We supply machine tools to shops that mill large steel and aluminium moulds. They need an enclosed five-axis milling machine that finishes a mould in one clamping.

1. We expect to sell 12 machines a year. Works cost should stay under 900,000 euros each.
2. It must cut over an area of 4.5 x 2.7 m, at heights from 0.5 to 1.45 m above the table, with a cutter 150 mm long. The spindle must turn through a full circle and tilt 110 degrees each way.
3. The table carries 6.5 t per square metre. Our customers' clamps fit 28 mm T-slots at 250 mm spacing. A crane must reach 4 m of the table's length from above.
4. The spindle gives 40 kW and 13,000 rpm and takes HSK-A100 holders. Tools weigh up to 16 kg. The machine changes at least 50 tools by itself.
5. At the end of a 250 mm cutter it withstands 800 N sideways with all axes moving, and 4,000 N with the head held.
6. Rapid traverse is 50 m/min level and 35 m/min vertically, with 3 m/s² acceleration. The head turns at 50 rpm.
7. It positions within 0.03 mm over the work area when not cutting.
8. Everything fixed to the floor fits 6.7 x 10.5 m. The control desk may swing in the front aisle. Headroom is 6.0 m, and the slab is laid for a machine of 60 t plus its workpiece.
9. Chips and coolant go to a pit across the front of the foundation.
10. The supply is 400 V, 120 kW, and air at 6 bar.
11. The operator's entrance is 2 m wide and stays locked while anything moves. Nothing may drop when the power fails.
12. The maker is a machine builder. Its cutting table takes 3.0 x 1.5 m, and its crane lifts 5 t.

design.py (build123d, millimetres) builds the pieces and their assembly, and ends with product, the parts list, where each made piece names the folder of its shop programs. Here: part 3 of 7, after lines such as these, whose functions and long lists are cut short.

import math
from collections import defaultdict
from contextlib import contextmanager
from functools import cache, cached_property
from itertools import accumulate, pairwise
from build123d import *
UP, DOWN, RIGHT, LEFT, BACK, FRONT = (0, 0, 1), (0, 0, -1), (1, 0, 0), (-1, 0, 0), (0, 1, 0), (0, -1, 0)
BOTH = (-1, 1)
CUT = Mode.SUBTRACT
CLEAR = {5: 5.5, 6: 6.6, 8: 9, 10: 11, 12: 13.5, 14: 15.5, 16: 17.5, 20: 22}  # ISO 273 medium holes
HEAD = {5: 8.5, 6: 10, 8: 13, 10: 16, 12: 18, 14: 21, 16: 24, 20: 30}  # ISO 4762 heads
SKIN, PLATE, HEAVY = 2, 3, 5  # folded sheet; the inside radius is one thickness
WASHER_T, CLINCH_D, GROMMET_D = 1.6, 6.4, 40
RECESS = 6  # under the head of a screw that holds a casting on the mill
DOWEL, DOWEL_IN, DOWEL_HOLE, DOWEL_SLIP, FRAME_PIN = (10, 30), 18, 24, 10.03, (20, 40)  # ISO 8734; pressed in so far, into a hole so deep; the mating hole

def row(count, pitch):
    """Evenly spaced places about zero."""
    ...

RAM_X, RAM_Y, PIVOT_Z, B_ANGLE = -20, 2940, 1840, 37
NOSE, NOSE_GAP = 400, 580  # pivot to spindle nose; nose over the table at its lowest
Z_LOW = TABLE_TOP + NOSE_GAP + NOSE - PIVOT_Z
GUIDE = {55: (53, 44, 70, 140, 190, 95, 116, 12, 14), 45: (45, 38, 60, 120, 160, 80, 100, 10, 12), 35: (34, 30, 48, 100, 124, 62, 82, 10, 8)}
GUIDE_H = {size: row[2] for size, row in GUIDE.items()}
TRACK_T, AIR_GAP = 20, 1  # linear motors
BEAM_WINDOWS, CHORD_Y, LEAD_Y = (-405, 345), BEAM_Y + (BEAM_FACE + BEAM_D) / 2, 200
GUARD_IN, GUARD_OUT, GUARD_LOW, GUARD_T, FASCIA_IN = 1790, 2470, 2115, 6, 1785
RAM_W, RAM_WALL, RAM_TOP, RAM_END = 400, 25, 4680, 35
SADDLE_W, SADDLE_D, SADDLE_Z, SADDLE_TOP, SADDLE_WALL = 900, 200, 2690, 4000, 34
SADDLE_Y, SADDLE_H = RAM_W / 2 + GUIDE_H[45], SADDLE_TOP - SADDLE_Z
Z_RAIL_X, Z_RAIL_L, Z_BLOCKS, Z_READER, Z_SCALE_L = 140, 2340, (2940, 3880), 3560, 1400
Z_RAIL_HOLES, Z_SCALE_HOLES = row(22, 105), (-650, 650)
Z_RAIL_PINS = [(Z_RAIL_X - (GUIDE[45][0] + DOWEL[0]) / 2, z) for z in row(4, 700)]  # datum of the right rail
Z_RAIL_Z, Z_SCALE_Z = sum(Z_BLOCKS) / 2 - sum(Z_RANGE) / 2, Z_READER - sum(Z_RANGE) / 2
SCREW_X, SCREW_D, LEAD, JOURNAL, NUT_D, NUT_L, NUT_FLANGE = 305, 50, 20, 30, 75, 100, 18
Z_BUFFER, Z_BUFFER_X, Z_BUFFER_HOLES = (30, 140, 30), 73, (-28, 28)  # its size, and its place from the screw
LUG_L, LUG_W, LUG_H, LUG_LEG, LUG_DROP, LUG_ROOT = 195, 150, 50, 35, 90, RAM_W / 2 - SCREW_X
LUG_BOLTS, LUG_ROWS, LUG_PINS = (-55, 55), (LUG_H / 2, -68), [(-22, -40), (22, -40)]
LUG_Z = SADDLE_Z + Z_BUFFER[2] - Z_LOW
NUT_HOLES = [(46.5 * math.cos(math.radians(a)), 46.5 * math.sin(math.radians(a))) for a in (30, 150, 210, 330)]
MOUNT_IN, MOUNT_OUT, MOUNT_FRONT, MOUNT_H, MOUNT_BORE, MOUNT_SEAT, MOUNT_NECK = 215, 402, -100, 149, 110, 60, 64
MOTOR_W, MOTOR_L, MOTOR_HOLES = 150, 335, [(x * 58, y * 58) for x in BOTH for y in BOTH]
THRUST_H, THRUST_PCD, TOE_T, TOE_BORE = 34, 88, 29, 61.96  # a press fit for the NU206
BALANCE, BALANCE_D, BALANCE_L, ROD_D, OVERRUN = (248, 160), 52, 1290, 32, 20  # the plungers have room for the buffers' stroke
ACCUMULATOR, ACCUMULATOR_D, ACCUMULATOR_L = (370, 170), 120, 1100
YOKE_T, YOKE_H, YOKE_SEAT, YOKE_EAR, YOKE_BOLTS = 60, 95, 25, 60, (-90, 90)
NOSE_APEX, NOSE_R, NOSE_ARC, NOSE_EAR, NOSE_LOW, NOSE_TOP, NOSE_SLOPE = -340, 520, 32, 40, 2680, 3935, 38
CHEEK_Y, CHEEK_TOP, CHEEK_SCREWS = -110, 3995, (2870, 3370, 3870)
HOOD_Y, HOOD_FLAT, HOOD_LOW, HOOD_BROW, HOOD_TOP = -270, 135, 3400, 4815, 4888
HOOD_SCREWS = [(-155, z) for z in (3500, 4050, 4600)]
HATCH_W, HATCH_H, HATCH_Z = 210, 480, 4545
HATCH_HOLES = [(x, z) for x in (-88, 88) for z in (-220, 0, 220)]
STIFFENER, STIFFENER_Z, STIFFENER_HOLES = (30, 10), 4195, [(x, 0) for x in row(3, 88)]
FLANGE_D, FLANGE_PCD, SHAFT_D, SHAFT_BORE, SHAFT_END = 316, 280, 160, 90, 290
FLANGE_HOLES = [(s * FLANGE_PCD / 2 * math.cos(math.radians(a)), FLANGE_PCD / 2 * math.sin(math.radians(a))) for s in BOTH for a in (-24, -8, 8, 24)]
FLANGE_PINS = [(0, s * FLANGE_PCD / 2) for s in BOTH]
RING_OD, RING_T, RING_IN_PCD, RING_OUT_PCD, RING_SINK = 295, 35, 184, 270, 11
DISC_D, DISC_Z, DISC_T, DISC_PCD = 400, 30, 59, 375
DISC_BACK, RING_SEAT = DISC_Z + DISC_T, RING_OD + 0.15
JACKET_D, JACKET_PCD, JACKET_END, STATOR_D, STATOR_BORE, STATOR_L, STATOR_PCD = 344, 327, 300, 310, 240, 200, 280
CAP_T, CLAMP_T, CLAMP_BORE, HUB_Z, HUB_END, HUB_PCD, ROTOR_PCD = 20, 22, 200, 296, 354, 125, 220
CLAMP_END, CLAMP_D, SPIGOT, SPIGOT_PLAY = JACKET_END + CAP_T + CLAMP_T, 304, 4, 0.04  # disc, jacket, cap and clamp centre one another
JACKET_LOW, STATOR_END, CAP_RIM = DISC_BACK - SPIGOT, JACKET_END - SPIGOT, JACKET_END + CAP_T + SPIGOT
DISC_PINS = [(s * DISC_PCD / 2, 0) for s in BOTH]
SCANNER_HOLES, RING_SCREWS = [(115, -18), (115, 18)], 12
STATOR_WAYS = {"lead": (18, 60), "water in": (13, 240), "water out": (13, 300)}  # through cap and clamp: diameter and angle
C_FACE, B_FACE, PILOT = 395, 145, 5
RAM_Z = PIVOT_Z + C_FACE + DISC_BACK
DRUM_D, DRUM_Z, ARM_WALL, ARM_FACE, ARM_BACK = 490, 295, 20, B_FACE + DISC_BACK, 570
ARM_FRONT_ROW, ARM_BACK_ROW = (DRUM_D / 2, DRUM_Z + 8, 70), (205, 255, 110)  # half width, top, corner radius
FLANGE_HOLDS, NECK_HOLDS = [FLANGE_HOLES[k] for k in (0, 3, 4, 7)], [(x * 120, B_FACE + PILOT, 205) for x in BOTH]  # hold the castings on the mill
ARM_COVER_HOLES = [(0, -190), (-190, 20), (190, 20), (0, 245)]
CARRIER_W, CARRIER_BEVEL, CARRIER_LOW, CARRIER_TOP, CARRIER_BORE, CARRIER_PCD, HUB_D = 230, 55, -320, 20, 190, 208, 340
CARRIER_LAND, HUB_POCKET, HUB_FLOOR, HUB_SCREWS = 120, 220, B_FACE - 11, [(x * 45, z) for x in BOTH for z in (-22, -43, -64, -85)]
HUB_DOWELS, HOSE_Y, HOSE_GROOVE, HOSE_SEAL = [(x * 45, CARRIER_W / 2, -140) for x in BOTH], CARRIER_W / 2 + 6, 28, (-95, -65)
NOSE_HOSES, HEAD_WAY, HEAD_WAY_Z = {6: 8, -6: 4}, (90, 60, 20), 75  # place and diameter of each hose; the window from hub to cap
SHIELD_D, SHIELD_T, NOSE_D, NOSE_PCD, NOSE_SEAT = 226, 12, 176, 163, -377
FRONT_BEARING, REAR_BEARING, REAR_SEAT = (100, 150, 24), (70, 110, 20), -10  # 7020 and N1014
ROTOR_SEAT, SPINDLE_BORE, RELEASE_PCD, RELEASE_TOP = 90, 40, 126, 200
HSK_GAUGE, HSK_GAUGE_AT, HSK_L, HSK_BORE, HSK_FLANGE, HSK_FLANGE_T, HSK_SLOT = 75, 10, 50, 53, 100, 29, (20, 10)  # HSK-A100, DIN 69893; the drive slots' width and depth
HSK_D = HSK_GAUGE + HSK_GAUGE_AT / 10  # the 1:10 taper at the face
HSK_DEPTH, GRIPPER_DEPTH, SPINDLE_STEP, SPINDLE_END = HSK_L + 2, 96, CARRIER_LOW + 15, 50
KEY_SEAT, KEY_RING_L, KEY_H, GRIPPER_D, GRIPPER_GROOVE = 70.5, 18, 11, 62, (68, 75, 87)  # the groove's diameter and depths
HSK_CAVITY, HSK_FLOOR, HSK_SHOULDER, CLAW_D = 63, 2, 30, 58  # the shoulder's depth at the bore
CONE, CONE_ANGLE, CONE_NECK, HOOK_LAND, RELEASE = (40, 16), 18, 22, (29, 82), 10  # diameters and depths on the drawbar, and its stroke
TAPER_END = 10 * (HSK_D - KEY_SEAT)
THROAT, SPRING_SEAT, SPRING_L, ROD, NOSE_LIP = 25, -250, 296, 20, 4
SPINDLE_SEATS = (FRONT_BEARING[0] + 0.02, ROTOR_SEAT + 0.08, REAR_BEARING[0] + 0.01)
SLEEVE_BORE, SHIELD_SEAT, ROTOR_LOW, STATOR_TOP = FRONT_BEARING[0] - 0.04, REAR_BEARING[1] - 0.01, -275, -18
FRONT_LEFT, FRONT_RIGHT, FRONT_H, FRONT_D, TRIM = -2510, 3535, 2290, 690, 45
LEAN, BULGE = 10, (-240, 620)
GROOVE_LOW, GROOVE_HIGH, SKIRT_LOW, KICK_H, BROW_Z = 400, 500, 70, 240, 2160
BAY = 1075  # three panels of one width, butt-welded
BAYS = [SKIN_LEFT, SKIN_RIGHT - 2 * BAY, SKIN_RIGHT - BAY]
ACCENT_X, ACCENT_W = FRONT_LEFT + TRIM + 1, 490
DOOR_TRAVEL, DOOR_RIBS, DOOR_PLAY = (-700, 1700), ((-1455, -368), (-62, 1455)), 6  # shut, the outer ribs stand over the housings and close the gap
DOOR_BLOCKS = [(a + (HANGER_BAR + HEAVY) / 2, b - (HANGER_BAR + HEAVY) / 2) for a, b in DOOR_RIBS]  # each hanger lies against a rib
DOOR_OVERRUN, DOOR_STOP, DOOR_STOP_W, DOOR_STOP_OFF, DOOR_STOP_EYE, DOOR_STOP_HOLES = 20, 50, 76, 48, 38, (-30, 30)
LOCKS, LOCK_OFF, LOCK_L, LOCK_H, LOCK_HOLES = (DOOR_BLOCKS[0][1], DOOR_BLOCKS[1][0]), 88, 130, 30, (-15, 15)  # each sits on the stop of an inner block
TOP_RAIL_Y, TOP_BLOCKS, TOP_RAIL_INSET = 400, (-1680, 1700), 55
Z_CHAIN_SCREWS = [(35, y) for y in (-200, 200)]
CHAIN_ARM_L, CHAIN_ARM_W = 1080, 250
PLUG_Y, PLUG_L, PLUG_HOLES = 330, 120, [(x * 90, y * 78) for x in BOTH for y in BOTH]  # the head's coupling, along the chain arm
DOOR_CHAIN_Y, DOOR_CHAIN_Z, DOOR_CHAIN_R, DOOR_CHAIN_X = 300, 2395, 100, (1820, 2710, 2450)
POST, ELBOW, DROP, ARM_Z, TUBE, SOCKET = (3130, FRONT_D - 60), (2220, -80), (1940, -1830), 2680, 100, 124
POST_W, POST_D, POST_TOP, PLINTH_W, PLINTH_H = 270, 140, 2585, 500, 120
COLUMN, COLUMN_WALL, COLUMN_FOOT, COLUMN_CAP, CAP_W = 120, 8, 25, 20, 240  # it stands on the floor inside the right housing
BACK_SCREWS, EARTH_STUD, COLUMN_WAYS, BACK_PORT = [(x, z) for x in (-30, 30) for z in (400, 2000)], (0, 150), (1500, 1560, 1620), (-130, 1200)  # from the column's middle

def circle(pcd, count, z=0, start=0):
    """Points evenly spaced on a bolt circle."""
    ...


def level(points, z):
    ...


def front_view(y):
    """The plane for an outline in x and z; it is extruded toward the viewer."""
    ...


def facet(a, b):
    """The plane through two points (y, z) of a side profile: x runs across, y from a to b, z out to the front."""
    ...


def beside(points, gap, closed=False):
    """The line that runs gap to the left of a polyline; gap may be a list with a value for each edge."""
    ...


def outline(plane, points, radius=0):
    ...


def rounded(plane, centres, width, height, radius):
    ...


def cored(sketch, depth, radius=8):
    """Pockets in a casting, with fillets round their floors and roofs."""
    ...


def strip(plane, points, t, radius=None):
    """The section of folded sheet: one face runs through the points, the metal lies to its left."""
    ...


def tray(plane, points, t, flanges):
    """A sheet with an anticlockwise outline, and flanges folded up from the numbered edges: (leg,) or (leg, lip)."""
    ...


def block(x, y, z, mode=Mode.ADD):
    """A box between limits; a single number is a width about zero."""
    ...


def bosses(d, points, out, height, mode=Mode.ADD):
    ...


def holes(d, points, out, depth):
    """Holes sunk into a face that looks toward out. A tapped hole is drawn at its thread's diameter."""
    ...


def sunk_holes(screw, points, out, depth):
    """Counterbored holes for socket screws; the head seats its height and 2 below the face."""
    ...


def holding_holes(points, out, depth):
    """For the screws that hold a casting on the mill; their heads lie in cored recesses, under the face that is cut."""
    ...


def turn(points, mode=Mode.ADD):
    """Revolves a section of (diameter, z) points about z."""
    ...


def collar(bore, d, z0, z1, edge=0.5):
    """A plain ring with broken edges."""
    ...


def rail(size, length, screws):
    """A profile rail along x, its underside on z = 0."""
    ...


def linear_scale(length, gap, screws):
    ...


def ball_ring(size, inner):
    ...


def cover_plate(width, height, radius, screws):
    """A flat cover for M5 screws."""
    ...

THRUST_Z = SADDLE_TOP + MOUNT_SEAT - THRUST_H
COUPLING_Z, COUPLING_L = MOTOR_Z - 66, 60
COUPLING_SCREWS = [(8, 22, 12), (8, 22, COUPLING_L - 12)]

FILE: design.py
@cache
def make_ball_screw():
    """z = 0 at the shoulder under the thrust bearing."""
    low, top = SADDLE_Z - 6 - THRUST_Z, COUPLING_Z + 28 - THRUST_Z
    with BuildPart() as part:
        turn([(0, low - 19), (JOURNAL - 2, low - 19), (JOURNAL + 0.02, low - 18), (JOURNAL + 0.02, low), (38, low), (38, low + 6), (SCREW_D, low + 6), (SCREW_D, 0), (JOURNAL, 0),
              (JOURNAL, THRUST_H + 21), (25, THRUST_H + 21), (25, top - 1), (23, top), (0, top)])
    return part.part


@cache
def make_ball_nut():
    """z = 0 on the flange's seat."""
    with BuildPart() as part:
        turn([(SCREW_D, -NUT_FLANGE), (110, -NUT_FLANGE), (110, 0), (NUT_D, 0), (NUT_D, NUT_L - NUT_FLANGE - 1), (NUT_D - 2, NUT_L - NUT_FLANGE), (SCREW_D, NUT_L - NUT_FLANGE)])
        holes(10, level(NUT_HOLES, 0), UP, NUT_FLANGE)
    return part.part


@cache
def make_thrust_bearing_outer():
    with BuildPart() as part:
        add(ball_ring((JOURNAL, 84, THRUST_H), inner=False))
        collar(80, MOUNT_BORE, 0, THRUST_H)
        sunk_holes(8, circle(THRUST_PCD, 4), DOWN, THRUST_H)
    return part.part


@cache
def make_thrust_bearing_inner():
    return ball_ring((JOURNAL, 84, THRUST_H), inner=True)


@cache
def make_toe_bearing_outer():
    return ball_ring((JOURNAL, 62, 16), inner=False)


@cache
def make_toe_bearing_inner():
    return ball_ring((JOURNAL, 62, 16), inner=True)


@cache
def make_lock_nut():
    with BuildPart() as part:
        collar(JOURNAL, 48, 0, 20, 1)
        with PolarLocations(24, 4):
            Box(5, 5, 40, mode=CUT)
    return part.part


@cache
def make_coupling():
    with BuildPart() as part:
        bosses(60, [(0, 0, 0)], UP, COUPLING_L)
        for z in (24, 29, 34):  # bellows between the clamping hubs
            turn([(52, z), (60, z), (60, z + 2), (52, z + 2)], CUT)
        holes(25, [(0, 0, 0)], DOWN, 29)
        holes(32, [(0, 0, COUPLING_L)], UP, 29)
        for z in (0, COUPLING_L - 24):
            block(2, (0, 40), (z, z + 24), CUT)
        holes(6, COUPLING_SCREWS, RIGHT, 40)
        bosses(CLEAR[6], COUPLING_SCREWS, LEFT, 8, CUT)
        bosses(HEAD[6] + 1, COUPLING_SCREWS, RIGHT, 30, CUT)
    return part.part


@cache
def make_z_motor():
    """Servomotor with spring brake and absolute encoder, on its flange."""
    with BuildPart() as part:
        extrude(rounded(Plane.XY, [(0, 0)], MOTOR_W, MOTOR_W, 12), 16)
        extrude(octagon(16, MOTOR_W, 48), MOTOR_L - 80, dir=UP)
        extrude(octagon(MOTOR_L - 64, MOTOR_W - 8, 44), 22, dir=UP)
        bosses(96, [(0, 0, MOTOR_L - 42)], UP, 42)
        chamfer(part.edges().sort_by(Axis.Z)[-1], 12)
        bosses(MOUNT_BORE, [(0, 0, 0)], DOWN, 3)
        bosses(22, [(x, MOTOR_W / 2 - 2, MOTOR_L - 90) for x in (-16, 16)], BACK, 30)  # power and encoder sockets
        turn([(0, -3), (40.1, -3), (40.1, 29.9), (84.1, 29.9), (84.1, 210.1), (30.1, 210.1), (30.1, 260), (0, 260)], CUT)
        holes(CLEAR[10], level(MOTOR_HOLES, 16), UP, 16)
    return part.part


@cache
def make_z_motor_shaft():
    with BuildPart() as part:
        turn([(0, -34), (30, -34), (32, -33), (32, -3), (40, -3), (40, 30), (84, 30), (84, 210), (30, 210), (30, 255), (0, 255)])
    return part.part


@cache
def make_balance_cylinder():
    with BuildPart() as part:
        turn([(0, -24), (20, -24), (20, 0), (BALANCE_D, 0), (BALANCE_D, BALANCE_L), (ROD_D + 0.1, BALANCE_L), (ROD_D + 0.1, BALANCE_L - 20), (40.1, BALANCE_L - 20), (40.1, 10), (0, 10)])
    return part.part


@cache
def make_balance_rod():
    """A plunger with a guide collar; z = 0 under the yoke's ear."""
    low = SADDLE_Z + 10 + OVERRUN - Z_LOW - RAM_TOP - YOKE_SEAT
    with BuildPart() as part:
        turn([(0, low), (40, low), (40, low + 20), (ROD_D, low + 20), (ROD_D, 0), (0, 0)])
        holes(12, [(0, 0, 0)], UP, 30)
    return part.part


@cache
def make_accumulator():
    """Stands beside its balance cylinder and takes that plunger's 32 l/min through a short hose; its valve block is on top"""
    with BuildPart() as part:
        turn([(0, -24), (20, -24), (20, 0), (ACCUMULATOR_D, 0), (ACCUMULATOR_D, ACCUMULATOR_L - 8), (ACCUMULATOR_D - 16, ACCUMULATOR_L), (60, ACCUMULATOR_L), (60, ACCUMULATOR_L + 60), (0, ACCUMULATOR_L + 60)])
    return part.part


def nose_line(side, along):
    """A point (x, y) on the flat ear that continues the saddle cover's curve."""
    a = math.radians(NOSE_ARC)
    return (side * (NOSE_R * math.sin(a) + along * math.cos(a)), NOSE_APEX + NOSE_R * (1 - math.cos(a)) + along * math.sin(a))


def nose_out(side):
    return Vector(side * math.sin(math.radians(NOSE_ARC)), -math.cos(math.radians(NOSE_ARC)))


NOSE_LID = facet((NOSE_APEX, NOSE_TOP - NOSE_LOW), (NOSE_APEX + 100, NOSE_TOP - NOSE_LOW + 100 * math.tan(math.radians(NOSE_SLOPE))))


@cache
def make_saddle_front():
    """A rolled sheet, cut on the slant at its top and notched below."""
    with BuildLine() as curve:
        Line(nose_line(-1, NOSE_EAR), nose_line(-1, 0))
        ThreePointArc(nose_line(-1, 0), (0, NOSE_APEX), nose_line(1, 0))
        Line(nose_line(1, 0), nose_line(1, NOSE_EAR))
    above = Solid.extrude(rounded(NOSE_LID, [(0, 0)], 900, 900, 1).face(), Vector(UP) * 400)
    notch = Solid.extrude(outline(front_view(NOSE_APEX - 10), [(-190, -5), (190, -5), (135, 92), (-135, 92)]).face(), Vector(BACK) * 200)
    skin = Shell.extrude(Wire(curve.line.edges()), Vector(UP) * (NOSE_TOP - NOSE_LOW + 150)).cut(above, notch)
    inward = -1 if skin.faces().sort_by(Axis.Y)[0].normal_at().Y < 0 else 1
    with BuildPart() as part:
        add(Solid.thicken(Shell(skin.faces()), inward * SKIN))
        for side in BOTH:
            holes(CLEAR[5], [(*nose_line(side, NOSE_EAR / 2), z - NOSE_LOW) for z in CHEEK_SCREWS], nose_out(side), SKIN)
    return part.part


@cache
def make_saddle_lid():
    """The sloping crescent over the saddle's front, cut out round the ram's hood."""
    run = lambda x, y: (x, (y - NOSE_APEX) / math.cos(math.radians(NOSE_SLOPE)))
    tip = nose_line(1, NOSE_EAR)
    with BuildPart() as part:
        with BuildSketch():
            with BuildLine():
                ThreePointArc(run(-tip[0], tip[1] - 2), run(0, NOSE_APEX - 4), run(tip[0], tip[1] - 2))
                inner = [(tip[0], tip[1] + 12), (205, tip[1] + 12), (HOOD_FLAT + 8, HOOD_Y - 12)]
                Polyline(run(tip[0], tip[1] - 2), *[run(x, y) for x, y in inner], *[run(-x, y) for x, y in inner[::-1]], run(-tip[0], tip[1] - 2))
            make_face()
        extrude(amount=SKIN)
    return part.part


@cache
def make_saddle_cheek():
    """Alike from top and bottom, so that it serves both sides."""
    lap = [tuple(Vector(nose_line(1, along)) - nose_out(1) * SKIN)[:2] for along in (0, NOSE_EAR)]
    side = SADDLE_W / 2 + SKIN
    line = [*lap, (lap[1][0], CHEEK_Y), (side, CHEEK_Y), (side, SADDLE_Y + 55)]
    heights = [z - CHEEK_SCREWS[1] for z in CHEEK_SCREWS]
    with BuildPart() as part:
        extrude(strip(Plane.XY, line, SKIN), CHEEK_TOP - CHEEK_SCREWS[1], both=True)
        holes(CLINCH_D, [(*nose_line(1, NOSE_EAR / 2), z) for z in heights], nose_out(1), 2 * SKIN + 1)
        holes(CLEAR[6], [(side, SADDLE_Y + 30, z) for z in heights], RIGHT, SKIN)
    return part.part


# ---------------------------------------------------------------- Ram; z counts from its lower end

RAM_L = RAM_TOP - RAM_Z
RAM_OPENINGS = (1580, HATCH_Z - RAM_Z - 150)
RAM_TIES = [(x * 150, y * 150) for x in BOTH for y in BOTH]  # for the rods that hold it upright on the mill
RAM_HOLDS = [(x * 60, RAM_W / 2, z + v * 100) for x in BOTH for z in RAM_OPENINGS for v in BOTH]


@cache
def make_ram():
    """A square tube with ring ribs; the C drive stands in its lower end."""
    bore, ribs = RAM_W - 2 * RAM_WALL, (645, 1275, 1800)  # between the rails' screws
    with BuildPart() as part:
        extrude(rounded(Plane.XY, [(0, 0)], RAM_W, RAM_W, 12), RAM_L)
        for low, high in zip((RAM_END, *[z + 20 for z in ribs]), (*ribs, RAM_L - RAM_END)):
            cored(rounded(Plane.XY.offset(low), [(0, 0)], bore, bore, 40), high - low)
        holes(250, [(0, -20, RAM_L)], UP, RAM_L - RAM_END)
        holes(JACKET_D + 4, [(0, 0, 0)], DOWN, RAM_END + 10)
        extrude(rounded(front_view(-RAM_W / 2), [(0, z) for z in RAM_OPENINGS], 200, 320, 50), -RAM_WALL, mode=CUT)
        holding_holes(RAM_HOLDS, BACK, RAM_WALL)
        holding_holes(level(RAM_TIES, 0), DOWN, RAM_END)
        holding_holes(level(RAM_TIES, RAM_L), UP, RAM_END)
        holes(30, level(RAM_TIES, RAM_L - 100), UP, RAM_L - 200)
        holes(10, circle(DISC_PCD, RING_SCREWS, start=15), DOWN, 28)
        holes(12, [(s * Z_RAIL_X, RAM_W / 2, Z_RAIL_Z - RAM_Z + z) for s in BOTH for z in Z_RAIL_HOLES], BACK, 40)
        holes(6, [(0, RAM_W / 2, Z_SCALE_Z - RAM_Z + z) for z in Z_SCALE_HOLES], BACK, 18)
        holes(DOWEL[0], [(x, RAM_W / 2, Z_RAIL_Z - RAM_Z + z) for x, z in Z_RAIL_PINS], BACK, RAM_WALL)
        holes(DOWEL_SLIP, level(DISC_PINS, 0), DOWN, 18)
        holes(16, [(x, BALANCE[1], RAM_L) for x in YOKE_BOLTS], UP, RAM_END)
        for side in BOTH:
            holes(16, [(side * RAM_W / 2, y, LUG_Z - RAM_Z + z) for y in LUG_BOLTS for z in LUG_ROWS], (side, 0, 0), RAM_WALL)
            holes(FRAME_PIN[0], [(side * RAM_W / 2, y, LUG_Z - RAM_Z + z) for y, z in LUG_PINS], (side, 0, 0), RAM_WALL)
            holes(CLEAR[8], [(side * RAM_W / 2, 0, LUG_Z - RAM_Z + LUG_H + 20)], (side, 0, 0), RAM_WALL)  # for the nut's oil line
            holes(6, [(side * RAM_W / 2, y, z - RAM_Z) for y, z in HOOD_SCREWS], (side, 0, 0), 18)
    return part.part


@cache
def make_z_rail():
    return rail(45, Z_RAIL_L, Z_RAIL_HOLES)


@cache
def make_z_scale():
    return linear_scale(Z_SCALE_L, GUIDE_H[45], Z_SCALE_HOLES)

@cache
def make_nut_lug():
    """An angle, bedded on the ram in resin: two rows of screws take its moment, and two pins the thrust. Its origin is on the screw's axis"""
    leg, tip = LUG_ROOT + LUG_LEG, LUG_ROOT + LUG_L
    with BuildPart() as part:
        extrude(outline(Plane.XZ, [(LUG_ROOT, -LUG_DROP), (leg, -LUG_DROP), (leg, 0), (tip, 0), (tip, LUG_H), (LUG_ROOT, LUG_H)]), LUG_W / 2, both=True)
        fillet(part.edges().filter_by(Axis.Y).sort_by_distance((leg, 0, 0))[0], 8)
        holes(NUT_D, [(0, 0, LUG_H)], UP, LUG_H)
        holes(CLEAR[10], level(NUT_HOLES, LUG_H), UP, LUG_H)
        holes(CLEAR[16], [(LUG_ROOT, y, z) for y in LUG_BOLTS for z in LUG_ROWS], LEFT, LUG_L)
        holes(FRAME_PIN[0] + 0.03, [(LUG_ROOT, y, z) for y, z in LUG_PINS], LEFT, LUG_LEG)
        for z, out in ((0, DOWN), (LUG_H, UP)):
            holes(6, [(Z_BUFFER_X, y, z) for y in Z_BUFFER_HOLES], out, 16)
    return part.part


@cache
def make_yoke():
    """The shoulders on which the balance rods push."""
    half = [(RAM_W / 2 + 5, 0), (RAM_W / 2 + 5, YOKE_SEAT), (BALANCE[0] + 27, YOKE_SEAT), (BALANCE[0] + 27, YOKE_EAR), (BALANCE[0] - 20, YOKE_EAR), (RAM_W / 2 - 10, YOKE_H)]
    with BuildPart() as part:
        extrude(outline(Plane.XZ, half + [(-x, z) for x, z in half[::-1]]), YOKE_T / 2, both=True)
        holes(CLEAR[16], [(x, 0, YOKE_H) for x in YOKE_BOLTS], UP, YOKE_H)
        holes(CLEAR[12], [(s * BALANCE[0], 0, YOKE_EAR) for s in BOTH], UP, YOKE_EAR)
    return part.part


@cache
def make_chain_arm():
    """A channel from the yoke back over the Z chain's end"""
    half = CHAIN_ARM_W / 2
    with BuildPart() as part:
        extrude(strip(front_view(-YOKE_T / 2), [(-half, 70), (-half, 0), (half, 0), (half, 70)], HEAVY), CHAIN_ARM_L, dir=BACK)
        holes(CLEAR[16], [(x, 0, 0) for x in YOKE_BOLTS], DOWN, HEAVY)
        holes(CLEAR[8], [(x, CHORD_Y - RAM_Y - BALANCE[1] + y, 0) for x, y in Z_CHAIN_SCREWS], DOWN, HEAVY)
        holes(8, [(x, PLUG_Y + y, 0) for x, y in PLUG_HOLES], DOWN, HEAVY)
    return part.part


@cache
def make_head_coupling():
    """Keyed plugs on the left and drip-free couplings on the right, at which ram and head part from the chain"""
    with BuildPart() as part:
        block(CHAIN_ARM_W - 30, PLUG_L + 60, (0, 6))
        for side in BOTH:
            extrude(rounded(front_view(0), [(side * 57, 48)], 104, 94, 6), PLUG_L / 2, both=True)
        holes(CLEAR[8], level(PLUG_HOLES, 6), UP, 6)
    return part.part


HOOD_SIDE = RAM_W / 2 + SKIN
HOOD_KNEE = HOOD_Y + HOOD_SIDE - HOOD_FLAT
HOOD_BACK = BALANCE[1] - YOKE_T / 2 - 5


@cache
def make_ram_hood():
    """z = 0 at its lower edge."""
    brow, top = HOOD_BROW - HOOD_LOW, HOOD_TOP - HOOD_LOW
    half = [(HOOD_FLAT, HOOD_Y), (HOOD_SIDE, HOOD_KNEE), (HOOD_SIDE, HOOD_BACK)]
    with BuildPart() as part:
        extrude(strip(Plane.XY, [(-x, y) for x, y in half[::-1]] + half, SKIN), top, dir=UP)
        block(2 * RAM_W, (CHEEK_Y, RAM_W), (0, RAM_TOP - HOOD_LOW - 30), CUT)
        block(2 * HOOD_FLAT, (HOOD_Y - 5, HOOD_Y + 10), (brow, top), CUT)
        for side in BOTH:  # the bevels rise to the top
            bevel = Plane(origin=(side * HOOD_FLAT, HOOD_Y, 0), x_dir=(side, 1, 0), z_dir=(1, -side, 0))
            run = math.dist(half[0], half[1])
            extrude(outline(bevel, [(0, brow), (4, brow), (run - 4, top), (0, top)]), 5, both=True, mode=CUT)
            holes(CLEAR[6], [(side * HOOD_SIDE, y, z - HOOD_LOW) for y, z in HOOD_SCREWS], (side, 0, 0), SKIN)
        extrude(rounded(front_view(HOOD_Y), [(0, HATCH_Z - HOOD_LOW)], HATCH_W - 60, HATCH_H - 70, 10), -SKIN, mode=CUT)
        holes(CLEAR[5], [(x, HOOD_Y, HATCH_Z - HOOD_LOW + z) for x, z in HATCH_HOLES] + [(x, HOOD_Y, STIFFENER_Z - HOOD_LOW) for x, _ in STIFFENER_HOLES], FRONT, SKIN)
    return part.part


@cache
def make_hood_lid():
    """z = 0 on the hood's top edge."""
    drop = HOOD_TOP - HOOD_BROW
    slope = [(HOOD_Y + 1, -drop + 2), (HOOD_KNEE - 5, 0)]
    with BuildPart() as part:
        extrude(strip(Plane.YZ, [*slope, (HOOD_BACK, 0)], SKIN), HOOD_SIDE, both=True)
        for side in BOTH:
            corner = [(side * HOOD_FLAT, 0), (side * HOOD_SIDE, 0), (side * HOOD_SIDE, math.dist(*slope) - 5)]
            extrude(outline(facet(*slope), corner), 5, both=True, mode=CUT)
    return part.part


@cache
def make_hood_hatch():
    return cover_plate(HATCH_W, HATCH_H, 12, HATCH_HOLES)


@cache
def make_hood_stiffener():
    """A flat bar across the hood's front, behind the row of screws under the hatch"""
    with BuildPart() as part:
        block(HATCH_W + 30, STIFFENER[0], (-STIFFENER[1], 0))
        holes(5, level(STIFFENER_HOLES, 0), UP, STIFFENER[1])
    return part.part


# ---------------------------------------------------------------- Rotary drive, for C and for B

SEAL_Z, JACKET_BORE, JACKET_SEAT = 22, STATOR_D + 0.1, JACKET_D + SPIGOT_PLAY
HUB_JOURNALS = (CLAMP_BORE - 0.1, SHAFT_D + 0.06)  # ground, for the clamp and for the encoder ring


@cache
def make_bearing_disc():
    """Holds the crossed roller bearing and centres the jacket on it; it is pinned and screwed to the ram or the arm."""
    with BuildPart() as part:
        turn([(RING_OD + 2, DISC_Z), (DISC_D, DISC_Z), (DISC_D, DISC_BACK), (JACKET_SEAT, DISC_BACK), (JACKET_SEAT, JACKET_LOW), (STATOR_BORE, JACKET_LOW),
              (STATOR_BORE, DISC_Z + RING_T), (RING_SEAT, DISC_Z + RING_T), (RING_SEAT, DISC_Z + 1)])
        holes(CLEAR[10], circle(DISC_PCD, RING_SCREWS, DISC_Z, 15), DOWN, DISC_T)
        holes(10, circle(RING_OUT_PCD, RING_SCREWS, DISC_Z + RING_T), DOWN, DISC_T - RING_T)
        sunk_holes(8, circle(JACKET_PCD, RING_SCREWS, DISC_Z), DOWN, DISC_T)
        holes(DOWEL[0], level(DISC_PINS, DISC_BACK), UP, DOWEL_HOLE)
    return part.part


@cache
def make_roller_ring_outer():
    with BuildPart() as part:
        add(Pos(0, 0, DISC_Z) * ball_ring((SHAFT_D, RING_OD, RING_T), inner=False))
        holes(CLEAR[10], circle(RING_OUT_PCD, RING_SCREWS, DISC_Z), DOWN, RING_T)
        holes(17.5, circle(RING_OUT_PCD, RING_SCREWS, DISC_Z), DOWN, RING_SINK)
    return part.part


@cache
def make_roller_ring_inner():
    with BuildPart() as part:
        add(Pos(0, 0, DISC_Z) * ball_ring((SHAFT_D, RING_OD, RING_T), inner=True))
        holes(10, circle(RING_IN_PCD, RING_SCREWS, DISC_Z), DOWN, RING_T)
    return part.part


@cache
def make_drive_shaft():
    """Hollow for the cables; the screws to the bearing lie in a recess of its flange."""
    seat = SHAFT_D - 0.02
    with BuildPart() as part:
        turn([(SHAFT_BORE, 12), (208, 12), (208, 0), (FLANGE_D - 2, 0), (FLANGE_D - 0.15, 1), (FLANGE_D - 0.15, SEAL_Z), (RING_OD + 1, SEAL_Z), (RING_OD + 1, DISC_Z - 2),
              (206, DISC_Z - 2), (206, DISC_Z), (seat, DISC_Z), (seat, SHAFT_END - 1), (seat - 2, SHAFT_END), (SHAFT_BORE, SHAFT_END)])
        holes(CLEAR[10], circle(RING_IN_PCD, RING_SCREWS, 12), DOWN, DISC_Z - 12)
        holes(10, level(FLANGE_HOLES, 0), DOWN, DISC_Z - 2)
        holes(DOWEL[0], level(FLANGE_PINS, 0), DOWN, DISC_Z - 2)
        holes(12, circle(HUB_PCD, RING_SCREWS, SHAFT_END), UP, 26)
    return part.part


@cache
def make_face_seal():
    """As sold: it is stretched onto the shaft, and the bearing disc bends its lip back."""
    bore, lip = RING_OD + 0.4, DISC_Z + 1.2
    with BuildPart() as part:
        turn([(bore, SEAL_Z), (308, SEAL_Z), (308, SEAL_Z + 3), (303, SEAL_Z + 4), (310, lip - 1), (309, lip), (bore, SEAL_Z + 5)])
    return part.part


@cache
def make_motor_jacket():
    with BuildPart() as part:
        collar(JACKET_BORE, JACKET_D, JACKET_LOW, JACKET_END, 1)
        holes(8, circle(JACKET_PCD, RING_SCREWS, JACKET_LOW), DOWN, 24)
        holes(8, circle(JACKET_PCD, RING_SCREWS, JACKET_END), UP, 22)
    return part.part


@cache
def make_torque_stator():
    """In a closed water jacket of its own; its keyed socket and its water couplings reach through cap and clamp."""
    with BuildPart() as part:
        collar(STATOR_BORE, STATOR_D, STATOR_END - STATOR_L, STATOR_END, 1)
        for d, angle in STATOR_WAYS.values():
            bosses(d - 1, circle(STATOR_PCD, 1, STATOR_END, angle), UP, HUB_END - STATOR_END)
        holes(8, circle(STATOR_PCD, RING_SCREWS, STATOR_END, 15), UP, 20)
    return part.part


@cache
def make_torque_rotor():
    with BuildPart() as part:
        collar(SHAFT_D, STATOR_BORE - 2 * AIR_GAP, STATOR_END - STATOR_L + 4, HUB_Z, 1)
        holes(8, circle(ROTOR_PCD, RING_SCREWS, HUB_Z), UP, 20)
    return part.part


@cache
def make_jacket_cap():
    """Its spigot goes into the jacket, and its rim centres the clamp."""
    bore, pilot, seat, top = STATOR_BORE + 4, JACKET_BORE - SPIGOT_PLAY, CLAMP_D + SPIGOT_PLAY, JACKET_END + CAP_T
    with BuildPart() as part:
        turn([(bore, STATOR_END), (pilot - 2, STATOR_END), (pilot, STATOR_END + 1), (pilot, JACKET_END), (JACKET_D, JACKET_END), (JACKET_D, CAP_RIM - 1), (JACKET_D - 2, CAP_RIM),
              (seat + 2, CAP_RIM), (seat, CAP_RIM - 1), (seat, top), (bore, top)])
        holes(CLEAR[8], circle(JACKET_PCD, RING_SCREWS, CAP_RIM) + circle(STATOR_PCD, RING_SCREWS, CAP_RIM, 15), UP, CAP_RIM - STATOR_END)
        for d, angle in STATOR_WAYS.values():
            holes(d, circle(STATOR_PCD, 1, top, angle), UP, top - STATOR_END)
    return part.part


@cache
def make_rotor_hub():
    """Ties the rotor to the shaft, and carries the clamp's journal and the encoder ring."""
    pilot, rim, (journal, seat) = SHAFT_D - 0.02, STATOR_BORE - 4, HUB_JOURNALS
    with BuildPart() as part:
        turn([(SHAFT_BORE, SHAFT_END), (pilot - 2, SHAFT_END), (pilot, SHAFT_END + 1), (pilot, HUB_Z), (rim, HUB_Z), (rim, HUB_Z + 14), (journal, HUB_Z + 14),
              (journal, CLAMP_END), (seat, CLAMP_END), (seat, HUB_END - 1), (SHAFT_D - 2, HUB_END), (SHAFT_BORE, HUB_END)])
        holes(CLEAR[12], circle(HUB_PCD, RING_SCREWS, HUB_END), UP, HUB_END - SHAFT_END)
        holes(CLEAR[8], circle(ROTOR_PCD, RING_SCREWS, HUB_Z + 14), UP, 14)
    return part.part


@cache
def make_rotary_clamp():
    with BuildPart() as part:
        collar(CLAMP_BORE, CLAMP_D, CLAMP_END - CLAMP_T, CLAMP_END, 1)
        holes(CLEAR[8], circle(STATOR_PCD, RING_SCREWS, CLAMP_END, 15), UP, CLAMP_T)
        for d, angle in STATOR_WAYS.values():
            holes(d, circle(STATOR_PCD, 1, CLAMP_END, angle), UP, CLAMP_T)
        holes(5, [(s * x, y, CLAMP_END) for s in BOTH for x, y in SCANNER_HOLES], UP, 14)
    return part.part


@cache
def make_encoder_ring():
    with BuildPart() as part:
        collar(SHAFT_D, 190, CLAMP_END, HUB_END)
    return part.part


@cache
def make_encoder_scanner():
    with BuildPart() as part:
        block((95.5, 128), 54, (CLAMP_END, CLAMP_END + 14))
        block((95.5, 101), 54, (CLAMP_END, CLAMP_END + 1), CUT)
        holes(CLEAR[5], level(SCANNER_HOLES, CLAMP_END + 14), UP, 14)
    return part.part


# ---------------------------------------------------------------- Head and spindle; the origin is the pivot

def arm_section(y, row, wall=0):
    """The arm across y: a barrel round the B drive that widens to rounded shoulders."""
    half, top, corner = (v - wall for v in row)
    r, lean = DISC_D / 2 - wall, math.atan2(row[0] - DISC_D / 2, row[1])
    foot = (r * math.cos(lean), -r * math.sin(lean))
    shoulder = foot[0] + (top - foot[1]) * math.tan(lean)
    with BuildSketch(front_view(y)) as sketch:
        with BuildLine():
            ThreePointArc((-foot[0], foot[1]), (0, -r), foot)
            FilletPolyline(foot, (shoulder, top), (-shoulder, top), (-foot[0], foot[1]), radius=corner)
        make_face()
    return sketch.sketch


def arm_body(wall):
    """The barrel, and the neck that arches forward over the bearing disc."""
    with BuildPart() as part:
        extrude(arm_section(B_FACE + PILOT + wall, ARM_FRONT_ROW, wall), ARM_FACE - B_FACE - PILOT + 0.4 * wall, dir=BACK)
        block(DRUM_D + 20, (0, ARM_BACK), (-DISC_D, 90 + wall), CUT)
        holes(DISC_D + 8 + 2 * wall, [(0, 0, 0)], FRONT, ARM_BACK)
        loft([arm_section(ARM_FACE + 1.4 * wall, ARM_FRONT_ROW, wall), arm_section(ARM_BACK, ARM_BACK_ROW, wall)], ruled=True)
    return part.part


@cache
def make_head_arm():
    """One hollow casting from the C flange down to the B drive."""
    top = C_FACE + PILOT
    with BuildPart() as part:
        add(arm_body(0))
        turn([(0, DRUM_Z), (DRUM_D - 50, DRUM_Z), (DRUM_D, DRUM_Z + 25), (DRUM_D, top - 15), (DRUM_D - 30, top), (0, top)])
        add(arm_body(ARM_WALL), mode=CUT)
        turn([(0, DRUM_Z + 16), (DRUM_D - 64, DRUM_Z + 16), (DRUM_D - 36, DRUM_Z + 30), (DRUM_D - 36, C_FACE - 20), (0, C_FACE - 20)], CUT)
        extrude(rounded(Plane.XY.offset(DRUM_Z - 40), [(0, 192)], 150, 42, 15), 80, mode=CUT)  # cable way
        extrude(rounded(Plane.XY.offset(DRUM_Z + 5), [(s * 136, 0) for s in BOTH], 40, 170, 18), C_FACE - DRUM_Z - 15)
        holes(FLANGE_D, [(0, 0, top)], UP, PILOT)
        holes(SHAFT_BORE + 40, [(0, 0, C_FACE)], UP, 25)
        holes(JACKET_D + 6, [(0, ARM_FACE, 0)], FRONT, 40)
        holes(CLEAR[10], level(FLANGE_HOLES, DRUM_Z), DOWN, C_FACE - DRUM_Z)
        holes(30, level(FLANGE_HOLDS, C_FACE), UP, RECESS)
        holes(CLEAR[8], NECK_HOLDS, FRONT, ARM_WALL)
        holes(10, [(x, ARM_FACE, z) for x, z, _ in circle(DISC_PCD, RING_SCREWS, start=15)], FRONT, 23)
        holes(DOWEL_SLIP, [(x, ARM_FACE, z) for x, z in DISC_PINS], FRONT, 16)
        holes(DOWEL_SLIP, level(FLANGE_PINS, C_FACE), UP, 20)
        holes(6, [(x, ARM_BACK, z) for x, z in ARM_COVER_HOLES], BACK, 16)
    return part.part


@cache
def make_arm_cover():
    """Bedded in liquid sealant"""
    with BuildPart() as part:
        extrude(arm_section(0, ARM_BACK_ROW, 1), HEAVY, dir=BACK)
        holes(CLEAR[6], [(x, 0, z) for x, z in ARM_COVER_HOLES], FRONT, HEAVY)
    return part.part


def octagon(z, width, bevel):
    a, b = width / 2, width / 2 - bevel
    return outline(Plane.XY.offset(z), [(a, -b), (a, b), (b, a), (-b, a), (-a, b), (-a, -b), (-b, -a), (b, -a)])


@cache
def make_spindle_carrier():
    """An eight-sided housing for the spindle motor; the stator sits on a land at each end of its bore."""
    with BuildPart() as part:
        extrude(octagon(CARRIER_LOW, CARRIER_W, CARRIER_BEVEL), CARRIER_TOP - CARRIER_LOW, dir=UP)
        fillet(part.edges().filter_by(Axis.Z), 20)
        flank = lambda end, way: [(0, end), (CARRIER_BORE + 2, end), (CARRIER_BORE, end + way), (CARRIER_BORE, end + way * CARRIER_LAND), (CARRIER_BORE + 6, end + way * (CARRIER_LAND + 3))]
        turn(flank(CARRIER_LOW, 1) + flank(CARRIER_TOP, -1)[::-1], CUT)
        holes(10, [(x, CARRIER_W / 2, z) for x, z in HUB_SCREWS], BACK, 20)
        holes(DOWEL[0], HUB_DOWELS, BACK, DOWEL_HOLE)
        holes(8, circle(CARRIER_PCD, 8, CARRIER_LOW, 22.5), DOWN, 22)
        holes(8, circle(CARRIER_PCD, 4, CARRIER_TOP, 22.5), UP, 22)
    return part.part


@cache
def make_carrier_hub():
    """The round plate between the B flange and the spindle's housing; a piece of its own"""
    front, back = CARRIER_W / 2, B_FACE + PILOT
    with BuildPart() as part:
        bosses(HUB_D, [(0, front, 0)], BACK, back - front)
        holes(FLANGE_D, [(0, back, 0)], BACK, PILOT)
        holes(HUB_POCKET, [(0, B_FACE, 0)], BACK, B_FACE - HUB_FLOOR)
        extrude(rounded(front_view(back), [(0, HEAD_WAY_Z)], *HEAD_WAY), back - front, mode=CUT)  # cable way into the cap
        extrude(rounded(front_view(back), [(0, -14)], 60, 62, 20), back - front, mode=CUT)  # for the hoses to the nose
        block(HOSE_GROOVE, (front, 2 * HOSE_Y - front), (-HUB_D, 0), CUT)
        holes(CLEAR[10], [(x, B_FACE, z) for x, z in FLANGE_HOLES + HUB_SCREWS], BACK, B_FACE - front)
        holes(DOWEL_SLIP, HUB_DOWELS, FRONT, 20)
        holes(DOWEL_SLIP, [(x, B_FACE, z) for x, z in FLANGE_PINS], BACK, 14)
    return part.part


@cache
def make_hose_seal():
    """Stops the hub's groove round the hoses; drawn free, the hub squeezes it by a ninth"""
    with BuildPart() as part:
        block(HOSE_GROOVE, (CARRIER_W / 2, 2 * HOSE_Y - CARRIER_W / 2 + 1.5), HOSE_SEAL)
        for x, d in NOSE_HOSES.items():
            holes(d, [(x, HOSE_Y, HOSE_SEAL[1])], UP, HOSE_SEAL[1] - HOSE_SEAL[0])
    return part.part


FRONT_SHOULDER = NOSE_SEAT + 2 * FRONT_BEARING[2]
SHIELD_TOP = CARRIER_TOP + SHIELD_T
OIL_PORT = (0, NOSE_D / 2, NOSE_SEAT + FRONT_BEARING[2])  # between the front bearings
SHIELD_WAYS = [circle(162, 1, SHIELD_TOP, 90 + angle)[0] for angle in row(6, 20)]  # four cores between two water hoses
SHIELD_WAY_D, SOCKET_TOP, REAR_OIL_PORT = 17, SHIELD_TOP + 12, (0, -80, SHIELD_TOP)
NOSE_FACE = NOSE_SEAT - NOSE_LIP


@cache
def make_nose_housing():
    pilot, flange = CARRIER_BORE - 0.02, CARRIER_LOW - 14
    with BuildPart() as part:
        turn([(FRONT_BEARING[1] + 2, NOSE_FACE), (NOSE_D - 2, NOSE_FACE), (NOSE_D, NOSE_FACE + 1), (NOSE_D, flange), (SHIELD_D - 2, flange), (SHIELD_D, flange + 1), (SHIELD_D, CARRIER_LOW),
              (pilot, CARRIER_LOW), (pilot, CARRIER_LOW + 14), (pilot - 2, CARRIER_LOW + 15), (136, CARRIER_LOW + 15), (136, FRONT_SHOULDER), (FRONT_BEARING[1], FRONT_SHOULDER), (FRONT_BEARING[1], NOSE_FACE + 1)])
        holes(CLEAR[8], circle(CARRIER_PCD, 8, flange, 22.5), DOWN, 14)
        holes(8, circle(CARRIER_PCD, 1, flange), DOWN, 14)
        holes(6, circle(NOSE_PCD, 6, NOSE_FACE, 30), DOWN, 18)
        holes(4, [OIL_PORT], BACK, (NOSE_D - FRONT_BEARING[1]) / 2 + 1)
    return part.part


@cache
def make_nose_cap():
    """Its spigot bears on the front bearings while its flange stands 0.3 off the housing, so its screws clamp them. Their oil-air leaves round the shaft, and keeps the coolant out."""
    low, flange, pilot = NOSE_SEAT - 12, NOSE_FACE - 0.3, FRONT_BEARING[1] - 0.04
    with BuildPart() as part:
        turn([(112.6, low - 8), (128, low - 8), (144, low), (NOSE_D - 2, low), (NOSE_D, low + 1), (NOSE_D, flange), (pilot, flange), (pilot, NOSE_SEAT - 0.5), (pilot - 1, NOSE_SEAT),
              (134, NOSE_SEAT), (134, NOSE_SEAT - 2), (112.6, NOSE_SEAT - 2)])
        holes(CLEAR[6], circle(NOSE_PCD, 6, low, 30), DOWN, 12)
    return part.part


@cache
def make_spindle_shaft():
    """With the HSK-A100 socket, the seat of its keys and the gripper's groove; behind the throat, a shoulder carries the disc springs."""
    front, rotor, rear = SPINDLE_SEATS
    keys = HSK_DEPTH + KEY_RING_L - NOSE
    with BuildPart() as part:
        turn([(HSK_D, -NOSE), (110, -NOSE), (112, 1 - NOSE), (112, NOSE_SEAT), (front, NOSE_SEAT), (front, SPINDLE_STEP - 1), (front - 2, SPINDLE_STEP), (rotor, SPINDLE_STEP),
              (rotor, REAR_SEAT - 1), (rotor - 2, REAR_SEAT), (rear, REAR_SEAT), (rear, SPINDLE_END - 1), (rear - 2, SPINDLE_END), (SPINDLE_BORE, SPINDLE_END),
              (SPINDLE_BORE, SPRING_SEAT), (THROAT, SPRING_SEAT), (THROAT, GRIPPER_DEPTH - NOSE), (GRIPPER_D, GRIPPER_DEPTH - NOSE), (GRIPPER_D, keys), (KEY_SEAT, keys),
              (KEY_SEAT, TAPER_END - NOSE)])
        groove, near, far = GRIPPER_GROOVE
        holes(groove, [(0, 0, near - NOSE)], DOWN, far - near)
    return part.part


@cache
def make_key_ring():
    """Shrunk into the socket's floor; its two keys stand in the tool's drive slots, DIN 69893. z = 0 at their roots"""
    with BuildPart() as part:
        turn([(GRIPPER_D, -KEY_H), (KEY_SEAT + 0.06, -KEY_H), (KEY_SEAT + 0.06, KEY_RING_L - 0.5), (KEY_SEAT - 1, KEY_RING_L), (GRIPPER_D, KEY_RING_L)])
        for side in BOTH:
            extrude(rounded(Plane.YZ, [(side * (HSK_SLOT[0] - 0.1 + KEY_SEAT) / 2, -KEY_H)], KEY_SEAT, 2 * KEY_H, 0.5), KEY_SEAT, both=True, mode=CUT)
    return part.part


@cache
def make_bearing_sleeve():
    """Shrunk on behind the front bearings, to preload them; the rotor backs it up against the tool's release."""
    with BuildPart() as part:
        collar(SLEEVE_BORE, 116, FRONT_SHOULDER, ROTOR_LOW)
    return part.part


@cache
def make_front_bearing_outer():
    return ball_ring(FRONT_BEARING, inner=False)


@cache
def make_front_bearing_inner():
    return ball_ring(FRONT_BEARING, inner=True)


@cache
def make_rear_bearing_outer():
    return ball_ring(REAR_BEARING, inner=False)


@cache
def make_rear_bearing_inner():
    return ball_ring(REAR_BEARING, inner=True)


@cache
def make_spindle_stator():
    """In a closed water jacket of its own; its keyed sockets and its water couplings reach through the rear shield."""
    with BuildPart() as part:
        collar(132, CARRIER_BORE + 0.08, -265, -50, 1)  # shrunk in
        collar(140, CARRIER_BORE - 10, -298, STATOR_TOP, 6)  # end windings
        bosses(SHIELD_WAY_D - 1, [(x, y, SOCKET_TOP) for x, y, _ in SHIELD_WAYS], DOWN, SOCKET_TOP - STATOR_TOP + 8)
    return part.part


@cache
def make_spindle_rotor():
    with BuildPart() as part:
        collar(ROTOR_SEAT, 131, ROTOR_LOW, -40, 2)
    return part.part


@cache
def make_rear_shield():
    """Holds the rear bearing, in whose rollers the shaft can grow; two drillings bring it oil-air."""
    pilot, seat, low, shoulder = CARRIER_BORE - 0.02, SHIELD_SEAT, REAR_SEAT - 2, REAR_SEAT + REAR_BEARING[2]
    with BuildPart() as part:
        turn([(seat, low + 1), (seat + 2, low), (pilot - 2, low), (pilot, low + 1), (pilot, CARRIER_TOP), (SHIELD_D, CARRIER_TOP), (SHIELD_D, SHIELD_TOP - 1), (SHIELD_D - 2, SHIELD_TOP),
              (104, SHIELD_TOP), (104, shoulder), (seat, shoulder)])
        holes(CLEAR[8], circle(CARRIER_PCD, 4, SHIELD_TOP, 22.5), UP, SHIELD_T)
        holes(6, circle(RELEASE_PCD, 4, SHIELD_TOP, 45), UP, 18)
        holes(SHIELD_WAY_D, SHIELD_WAYS, UP, SHIELD_TOP - low)
        holes(4.5, [REAR_OIL_PORT], UP, SHIELD_TOP)
        holes(CLEAR[5], [(0, -pilot / 2, 0)], FRONT, (pilot - seat) / 2 + 1)  # the carrier's bore closes its mouth
    return part.part


@cache
def make_spindle_encoder():
    with BuildPart() as part:
        collar(REAR_BEARING[0] - 0.02, 84, REAR_SEAT + REAR_BEARING[2], 40)
    return part.part


def on_cone(d):
    """The point (diameter, depth) of the drawbar's cone."""
    return d, CONE[1] + (CONE[0] - d) / 2 / math.tan(math.radians(CONE_ANGLE))


def on_shoulder(d):
    """The point (diameter, depth) of the 30 degree shoulder in a tool's taper."""
    return d, HSK_SHOULDER - (d - HSK_BORE) / 2 * math.tan(math.radians(30))


@cache
def make_drawbar():
    """The cone that spreads the claws, the land that keeps their hooks in the groove, and the rod with the coolant bore; it has 6 left to draw in."""
    tip, (land, start), end = HSK_FLOOR + RELEASE, HOOK_LAND, GRIPPER_DEPTH - 6
    section = [(10, tip), (CONE[0], tip), CONE, on_cone(CONE_NECK), (CONE_NECK, start), HOOK_LAND, (land, end), (ROD, end), (ROD, NOSE + 80), (10, NOSE + 80)]
    with BuildPart() as part:
        turn([(d, depth - NOSE) for d, depth in section])
    return part.part


@cache
def make_gripper_segment():
    """One of six: its hook lies in the shaft's groove, and the cone presses its claw behind the tool's shoulder."""
    (groove, near, far), (land, start), front, stem, relief = GRIPPER_GROOVE, HOOK_LAND, on_cone(CONE[0] - 2), HSK_BORE - 0.5, 36
    section = [front, (CLAW_D - 4, front[1]), (CLAW_D, front[1] + 3), on_shoulder(CLAW_D), on_shoulder(stem), (stem, HSK_DEPTH + 1), (GRIPPER_D - 1, HSK_DEPTH + 1), (GRIPPER_D - 1, near),
               (groove - 0.2, near), (groove - 0.2, far - 1), (land, far - 1), HOOK_LAND, (relief, start), (relief, on_cone(CONE_NECK)[1]), on_cone(land + 0.2)]
    with BuildPart() as part:
        revolve(outline(Plane.XZ.rotated((0, 0, -20)), [(d / 2, depth - NOSE) for d, depth in section]), Axis.Z, 40)
    return part.part


@cache
def make_spring_stack():
    """55 nested pairs of disc springs 40 x 20.4 x 2.5: 327 long when free, and 15 kN as fitted."""
    rim = [(SPINDLE_BORE - 0.2 - 2 * (k % 2), SPRING_SEAT + k * SPRING_L / 56) for k in range(57)]
    with BuildPart() as part:
        turn([(ROD + 0.4, SPRING_SEAT), *rim, (ROD + 0.4, SPRING_SEAT + SPRING_L)])
    return part.part


@cache
def make_drawbar_nut():
    """Bears on the springs alone; the release piston pushes it down the shaft's bore."""
    with BuildPart() as part:
        collar(ROD, SPINDLE_BORE - 0.4, SPRING_SEAT + SPRING_L, 76)
    return part.part


@cache
def make_release_unit():
    """Release piston, drawbar sensor, speed sensor and rotary union."""
    with BuildPart() as part:
        turn([(86, SHIELD_TOP), (140, SHIELD_TOP), (140, SHIELD_TOP + 10), (108, SHIELD_TOP + 10), (108, 150), (90, 160), (90, RELEASE_TOP), (0, RELEASE_TOP), (0, 84), (86, 84)])
        holes(CLEAR[6], circle(RELEASE_PCD, 4, SHIELD_TOP + 10, 45), UP, 10)
        holes(6, circle(60, 2, RELEASE_TOP), UP, 16)
    return part.part


@cache
def make_spindle_cap():
    """Its floor is bedded on the rear shield in sealant, and its pad on the hub; purge air keeps the inside above the outside's pressure."""
    wall, floor, back = 4, 11, CARRIER_W / 2
    with BuildPart() as part:
        loft([octagon(SHIELD_TOP, CARRIER_W - 2, CARRIER_BEVEL), octagon(120, CARRIER_W - 2, CARRIER_BEVEL), octagon(RELEASE_TOP + wall, 170, 44)], ruled=True)
        loft([octagon(SHIELD_TOP + floor, CARRIER_W - 2 - 2 * wall, CARRIER_BEVEL - 2), octagon(119, CARRIER_W - 2 - 2 * wall, CARRIER_BEVEL - 2), octagon(RELEASE_TOP, 164, 42)], ruled=True, mode=CUT)
        holes(CARRIER_BORE - 2, [(0, 0, SHIELD_TOP)], DOWN, floor)
        holes(HEAD[8] + 1, circle(CARRIER_PCD, 4, SHIELD_TOP, 22.5), DOWN, 9)  # over the shield's screws
        extrude(rounded(front_view(back), [(0, HEAD_WAY_Z)], HEAD_WAY[0] + 22, HEAD_WAY[1] + 22, 12), 2)
        extrude(rounded(front_view(back), [(0, HEAD_WAY_Z)], *HEAD_WAY), 2 * wall, mode=CUT)  # cable way
        holes(CLEAR[6], circle(60, 2, RELEASE_TOP + wall), UP, wall)
    return part.part


@cache
def make_tool():
    """An HSK-A100 shrink chuck with a 12 mm end mill; z = 0 on the gauge face."""
    f, t = HSK_FLANGE, HSK_FLANGE_T
    with BuildPart() as part:
        turn([(0, -155), (8, -155), (12, -151), (12, -95), (26, -95), (36, -45), (60, -t - 8), (80, -t - 8), (80, -t), (f, -t), (f, -24), (f - 10, -21), (f - 10, -18), (f, -15), (f, 0),
              (HSK_D, 0), (HSK_D - HSK_L / 10, HSK_L), (HSK_BORE, HSK_L), on_shoulder(HSK_BORE), on_shoulder(HSK_CAVITY), (HSK_CAVITY, HSK_FLOOR), (0, HSK_FLOOR)])
        block(f, HSK_SLOT[0], (HSK_L - HSK_SLOT[1], HSK_L), CUT)
        for side in BOTH:  # for the magazine's key
            block((side * 44, side * f), HSK_SLOT[0], (-t, 0), CUT)
    return part.part


@cache
def make_coolant_nozzle():
    """z = 0 on its hexagon's seat, in whose side the hose ends; it points in toward -x."""
    with BuildPart() as part:
        with BuildLine(Plane.XZ) as path:
            FilletPolyline((0, 0), (0, -60), (-18, -122), (-46, -140), radius=25)
        with BuildSketch():
            Circle(5)
        sweep(path=path.line)
        with BuildSketch():
            RegularPolygon(7.5, 6)
        extrude(amount=-12)
        bosses(8, [(0, 0, 0)], UP, 10)
    return part.part


# ---------------------------------------------------------------- Front of the enclosure; side profiles are in y and z

def on_face(z, off=0):
    """A point of the leaning front, or of a plane that stands off before it."""
    return (BULGE[0] + (z - BULGE[1]) * math.tan(math.radians(LEAN)) - off, z)


def on_skirt(z, off=0):
    """A point of the undercut from the floor up to the bulge."""
    return (BULGE[0] * z / BULGE[1] - off, z)


HOUSING = [(FRONT_D, FRONT_H), (260, FRONT_H), on_face(BROW_Z), BULGE, on_skirt(GROOVE_HIGH), (-155, GROOVE_HIGH)]
FACE, SKIRT = facet(BULGE, on_face(BROW_Z)), facet((0, 0), BULGE)
up_skirt = lambda z: z * math.hypot(*BULGE) / BULGE[1]
TOP_RAILS = [(block_x + travel / 2, abs(travel) + GUIDE[35][4] + 2 * DOOR_OVERRUN) for block_x, travel in zip(TOP_BLOCKS, DOOR_TRAVEL)]  # middle and length
SILL_RAILS = [((a + b + travel) / 2, b - a + abs(travel) + GUIDE[35][4] + 2 * DOOR_OVERRUN) for (a, b), travel in zip(DOOR_BLOCKS, DOOR_TRAVEL)]
DOOR_STOPS = [(mid + end * (length / 2 - DOOR_OVERRUN + DOOR_STOP_OFF + DOOR_STOP / 2), end) for mid, length in SILL_RAILS for end in BOTH]
LOCK_SCREWS = (GUIDE[35][4] + DOOR_STOP) / 2 + DOOR_STOP_OFF - LOCK_OFF  # from the lock's mouth
SMALL_CHAIN_HOLES = [(DOOR_CHAIN_X[2] - x, DOOR_CHAIN_Y + 2 * DOOR_CHAIN_R + 50) for x in (15, 65)]
PLINTH_HOLES = [(x * (PLINTH_W / 2 + 25), y * 45) for x in BOTH for y in BOTH]


def rail_screws(length, count):
    return [(k / (count - 1) - 0.5) * (length - 2 * TOP_RAIL_INSET) for k in range(count)]


def housing_skin(bay):
    """One panel of a front housing, from x = 0, with the holes that fall into its top."""
    x0 = BAYS[bay]
    wanted = [(mid + x, TOP_RAIL_Y) for mid, length in TOP_RAILS for x in rail_screws(length, 4)] + SMALL_CHAIN_HOLES + [(POST[0] + x, POST[1] + y) for x, y in PLINTH_HOLES]
    with BuildPart() as part:
        extrude(strip(Plane.YZ, HOUSING, SKIN), BAY, dir=RIGHT)
        holes(CLEAR[8], [(x - x0, y, FRONT_H) for x, y in wanted if x0 < x < x0 + BAY], UP, SKIN)
        if x0 < POST[0] < x0 + BAY:
            extrude(rounded(Plane.XY.offset(FRONT_H), [(POST[0] - x0, FRONT_D)], COLUMN + 4, 2 * COLUMN + 4, 10), -SKIN, mode=CUT)  # for the column
    return part.part


@cache
def make_left_housing_skin():
    return housing_skin(0)


@cache
def make_inner_housing_skin():
    return housing_skin(1)


@cache
def make_outer_housing_skin():
    return housing_skin(2)

@cache
def make_housing_rib():
    """Notched for the sill and for the doors' hangers"""
    top, brow, face = beside(HOUSING, SKIN)[:3]
    edge = [(FRONT_D, 0), top, brow, face, (on_face(650)[0] + SKIN / math.cos(math.radians(LEAN)), 650), (15, 650), (15, GROOVE_HIGH - 5), (0, GROOVE_HIGH - 5), (0, GROOVE_LOW), (-60, GROOVE_LOW), (80, 0)]
    with BuildPart() as part:
        extrude(outline(Plane.YZ, edge, 6), HEAVY, dir=RIGHT)
        extrude(rounded(Plane.YZ, [(350, 900), (400, 1650)], 300, 500, 60), HEAVY, mode=CUT)
    return part.part


def housing_end(side):
    """The end plate, whose flanges lap over the skins as a trim; on the left the groove runs out through it."""
    lower = [on_skirt(GROOVE_HIGH), (200, GROOVE_HIGH), (200, GROOVE_LOW), on_skirt(GROOVE_LOW)] if side < 0 else []
    edge = [(FRONT_D, 0), *HOUSING[:4], *lower, (0, 0)]
    folded = (1, 2, 3, 4, len(edge) - 2)
    edge = beside(edge, [-PLATE * (k in folded) for k in range(len(edge))], closed=True)
    with BuildPart() as part:
        tray(Plane.YZ, edge, PLATE, {k: (TRIM,) for k in folded})
        if side > 0:
            mirror(about=Plane.YZ, mode=Mode.REPLACE)
    return part.part


@cache
def make_left_housing_end():
    return housing_end(-1)


@cache
def make_right_housing_end():
    return housing_end(1)


@cache
def make_housing_back():
    """Closes the right housing beside the wall, and comes off for service; x = 0 on the column"""
    with BuildPart() as part:
        block((GUARD_OUT + 7 - POST[0], FRONT_RIGHT - PLATE - POST[0]), (0, SKIN), (COLUMN_FOOT + 10, FRONT_H))
        holes(GROMMET_D, [(BACK_PORT[0], 0, BACK_PORT[1])], FRONT, SKIN)
        holes(CLEAR[8], [(x, 0, z) for x, z in [*BACK_SCREWS, EARTH_STUD]], FRONT, SKIN)
    return part.part


@cache
def make_accent_panel():
    with BuildPart() as part:
        block((0, ACCENT_W), (12, math.dist(BULGE, on_face(BROW_Z)) - 5), (0, 1))
    return part.part
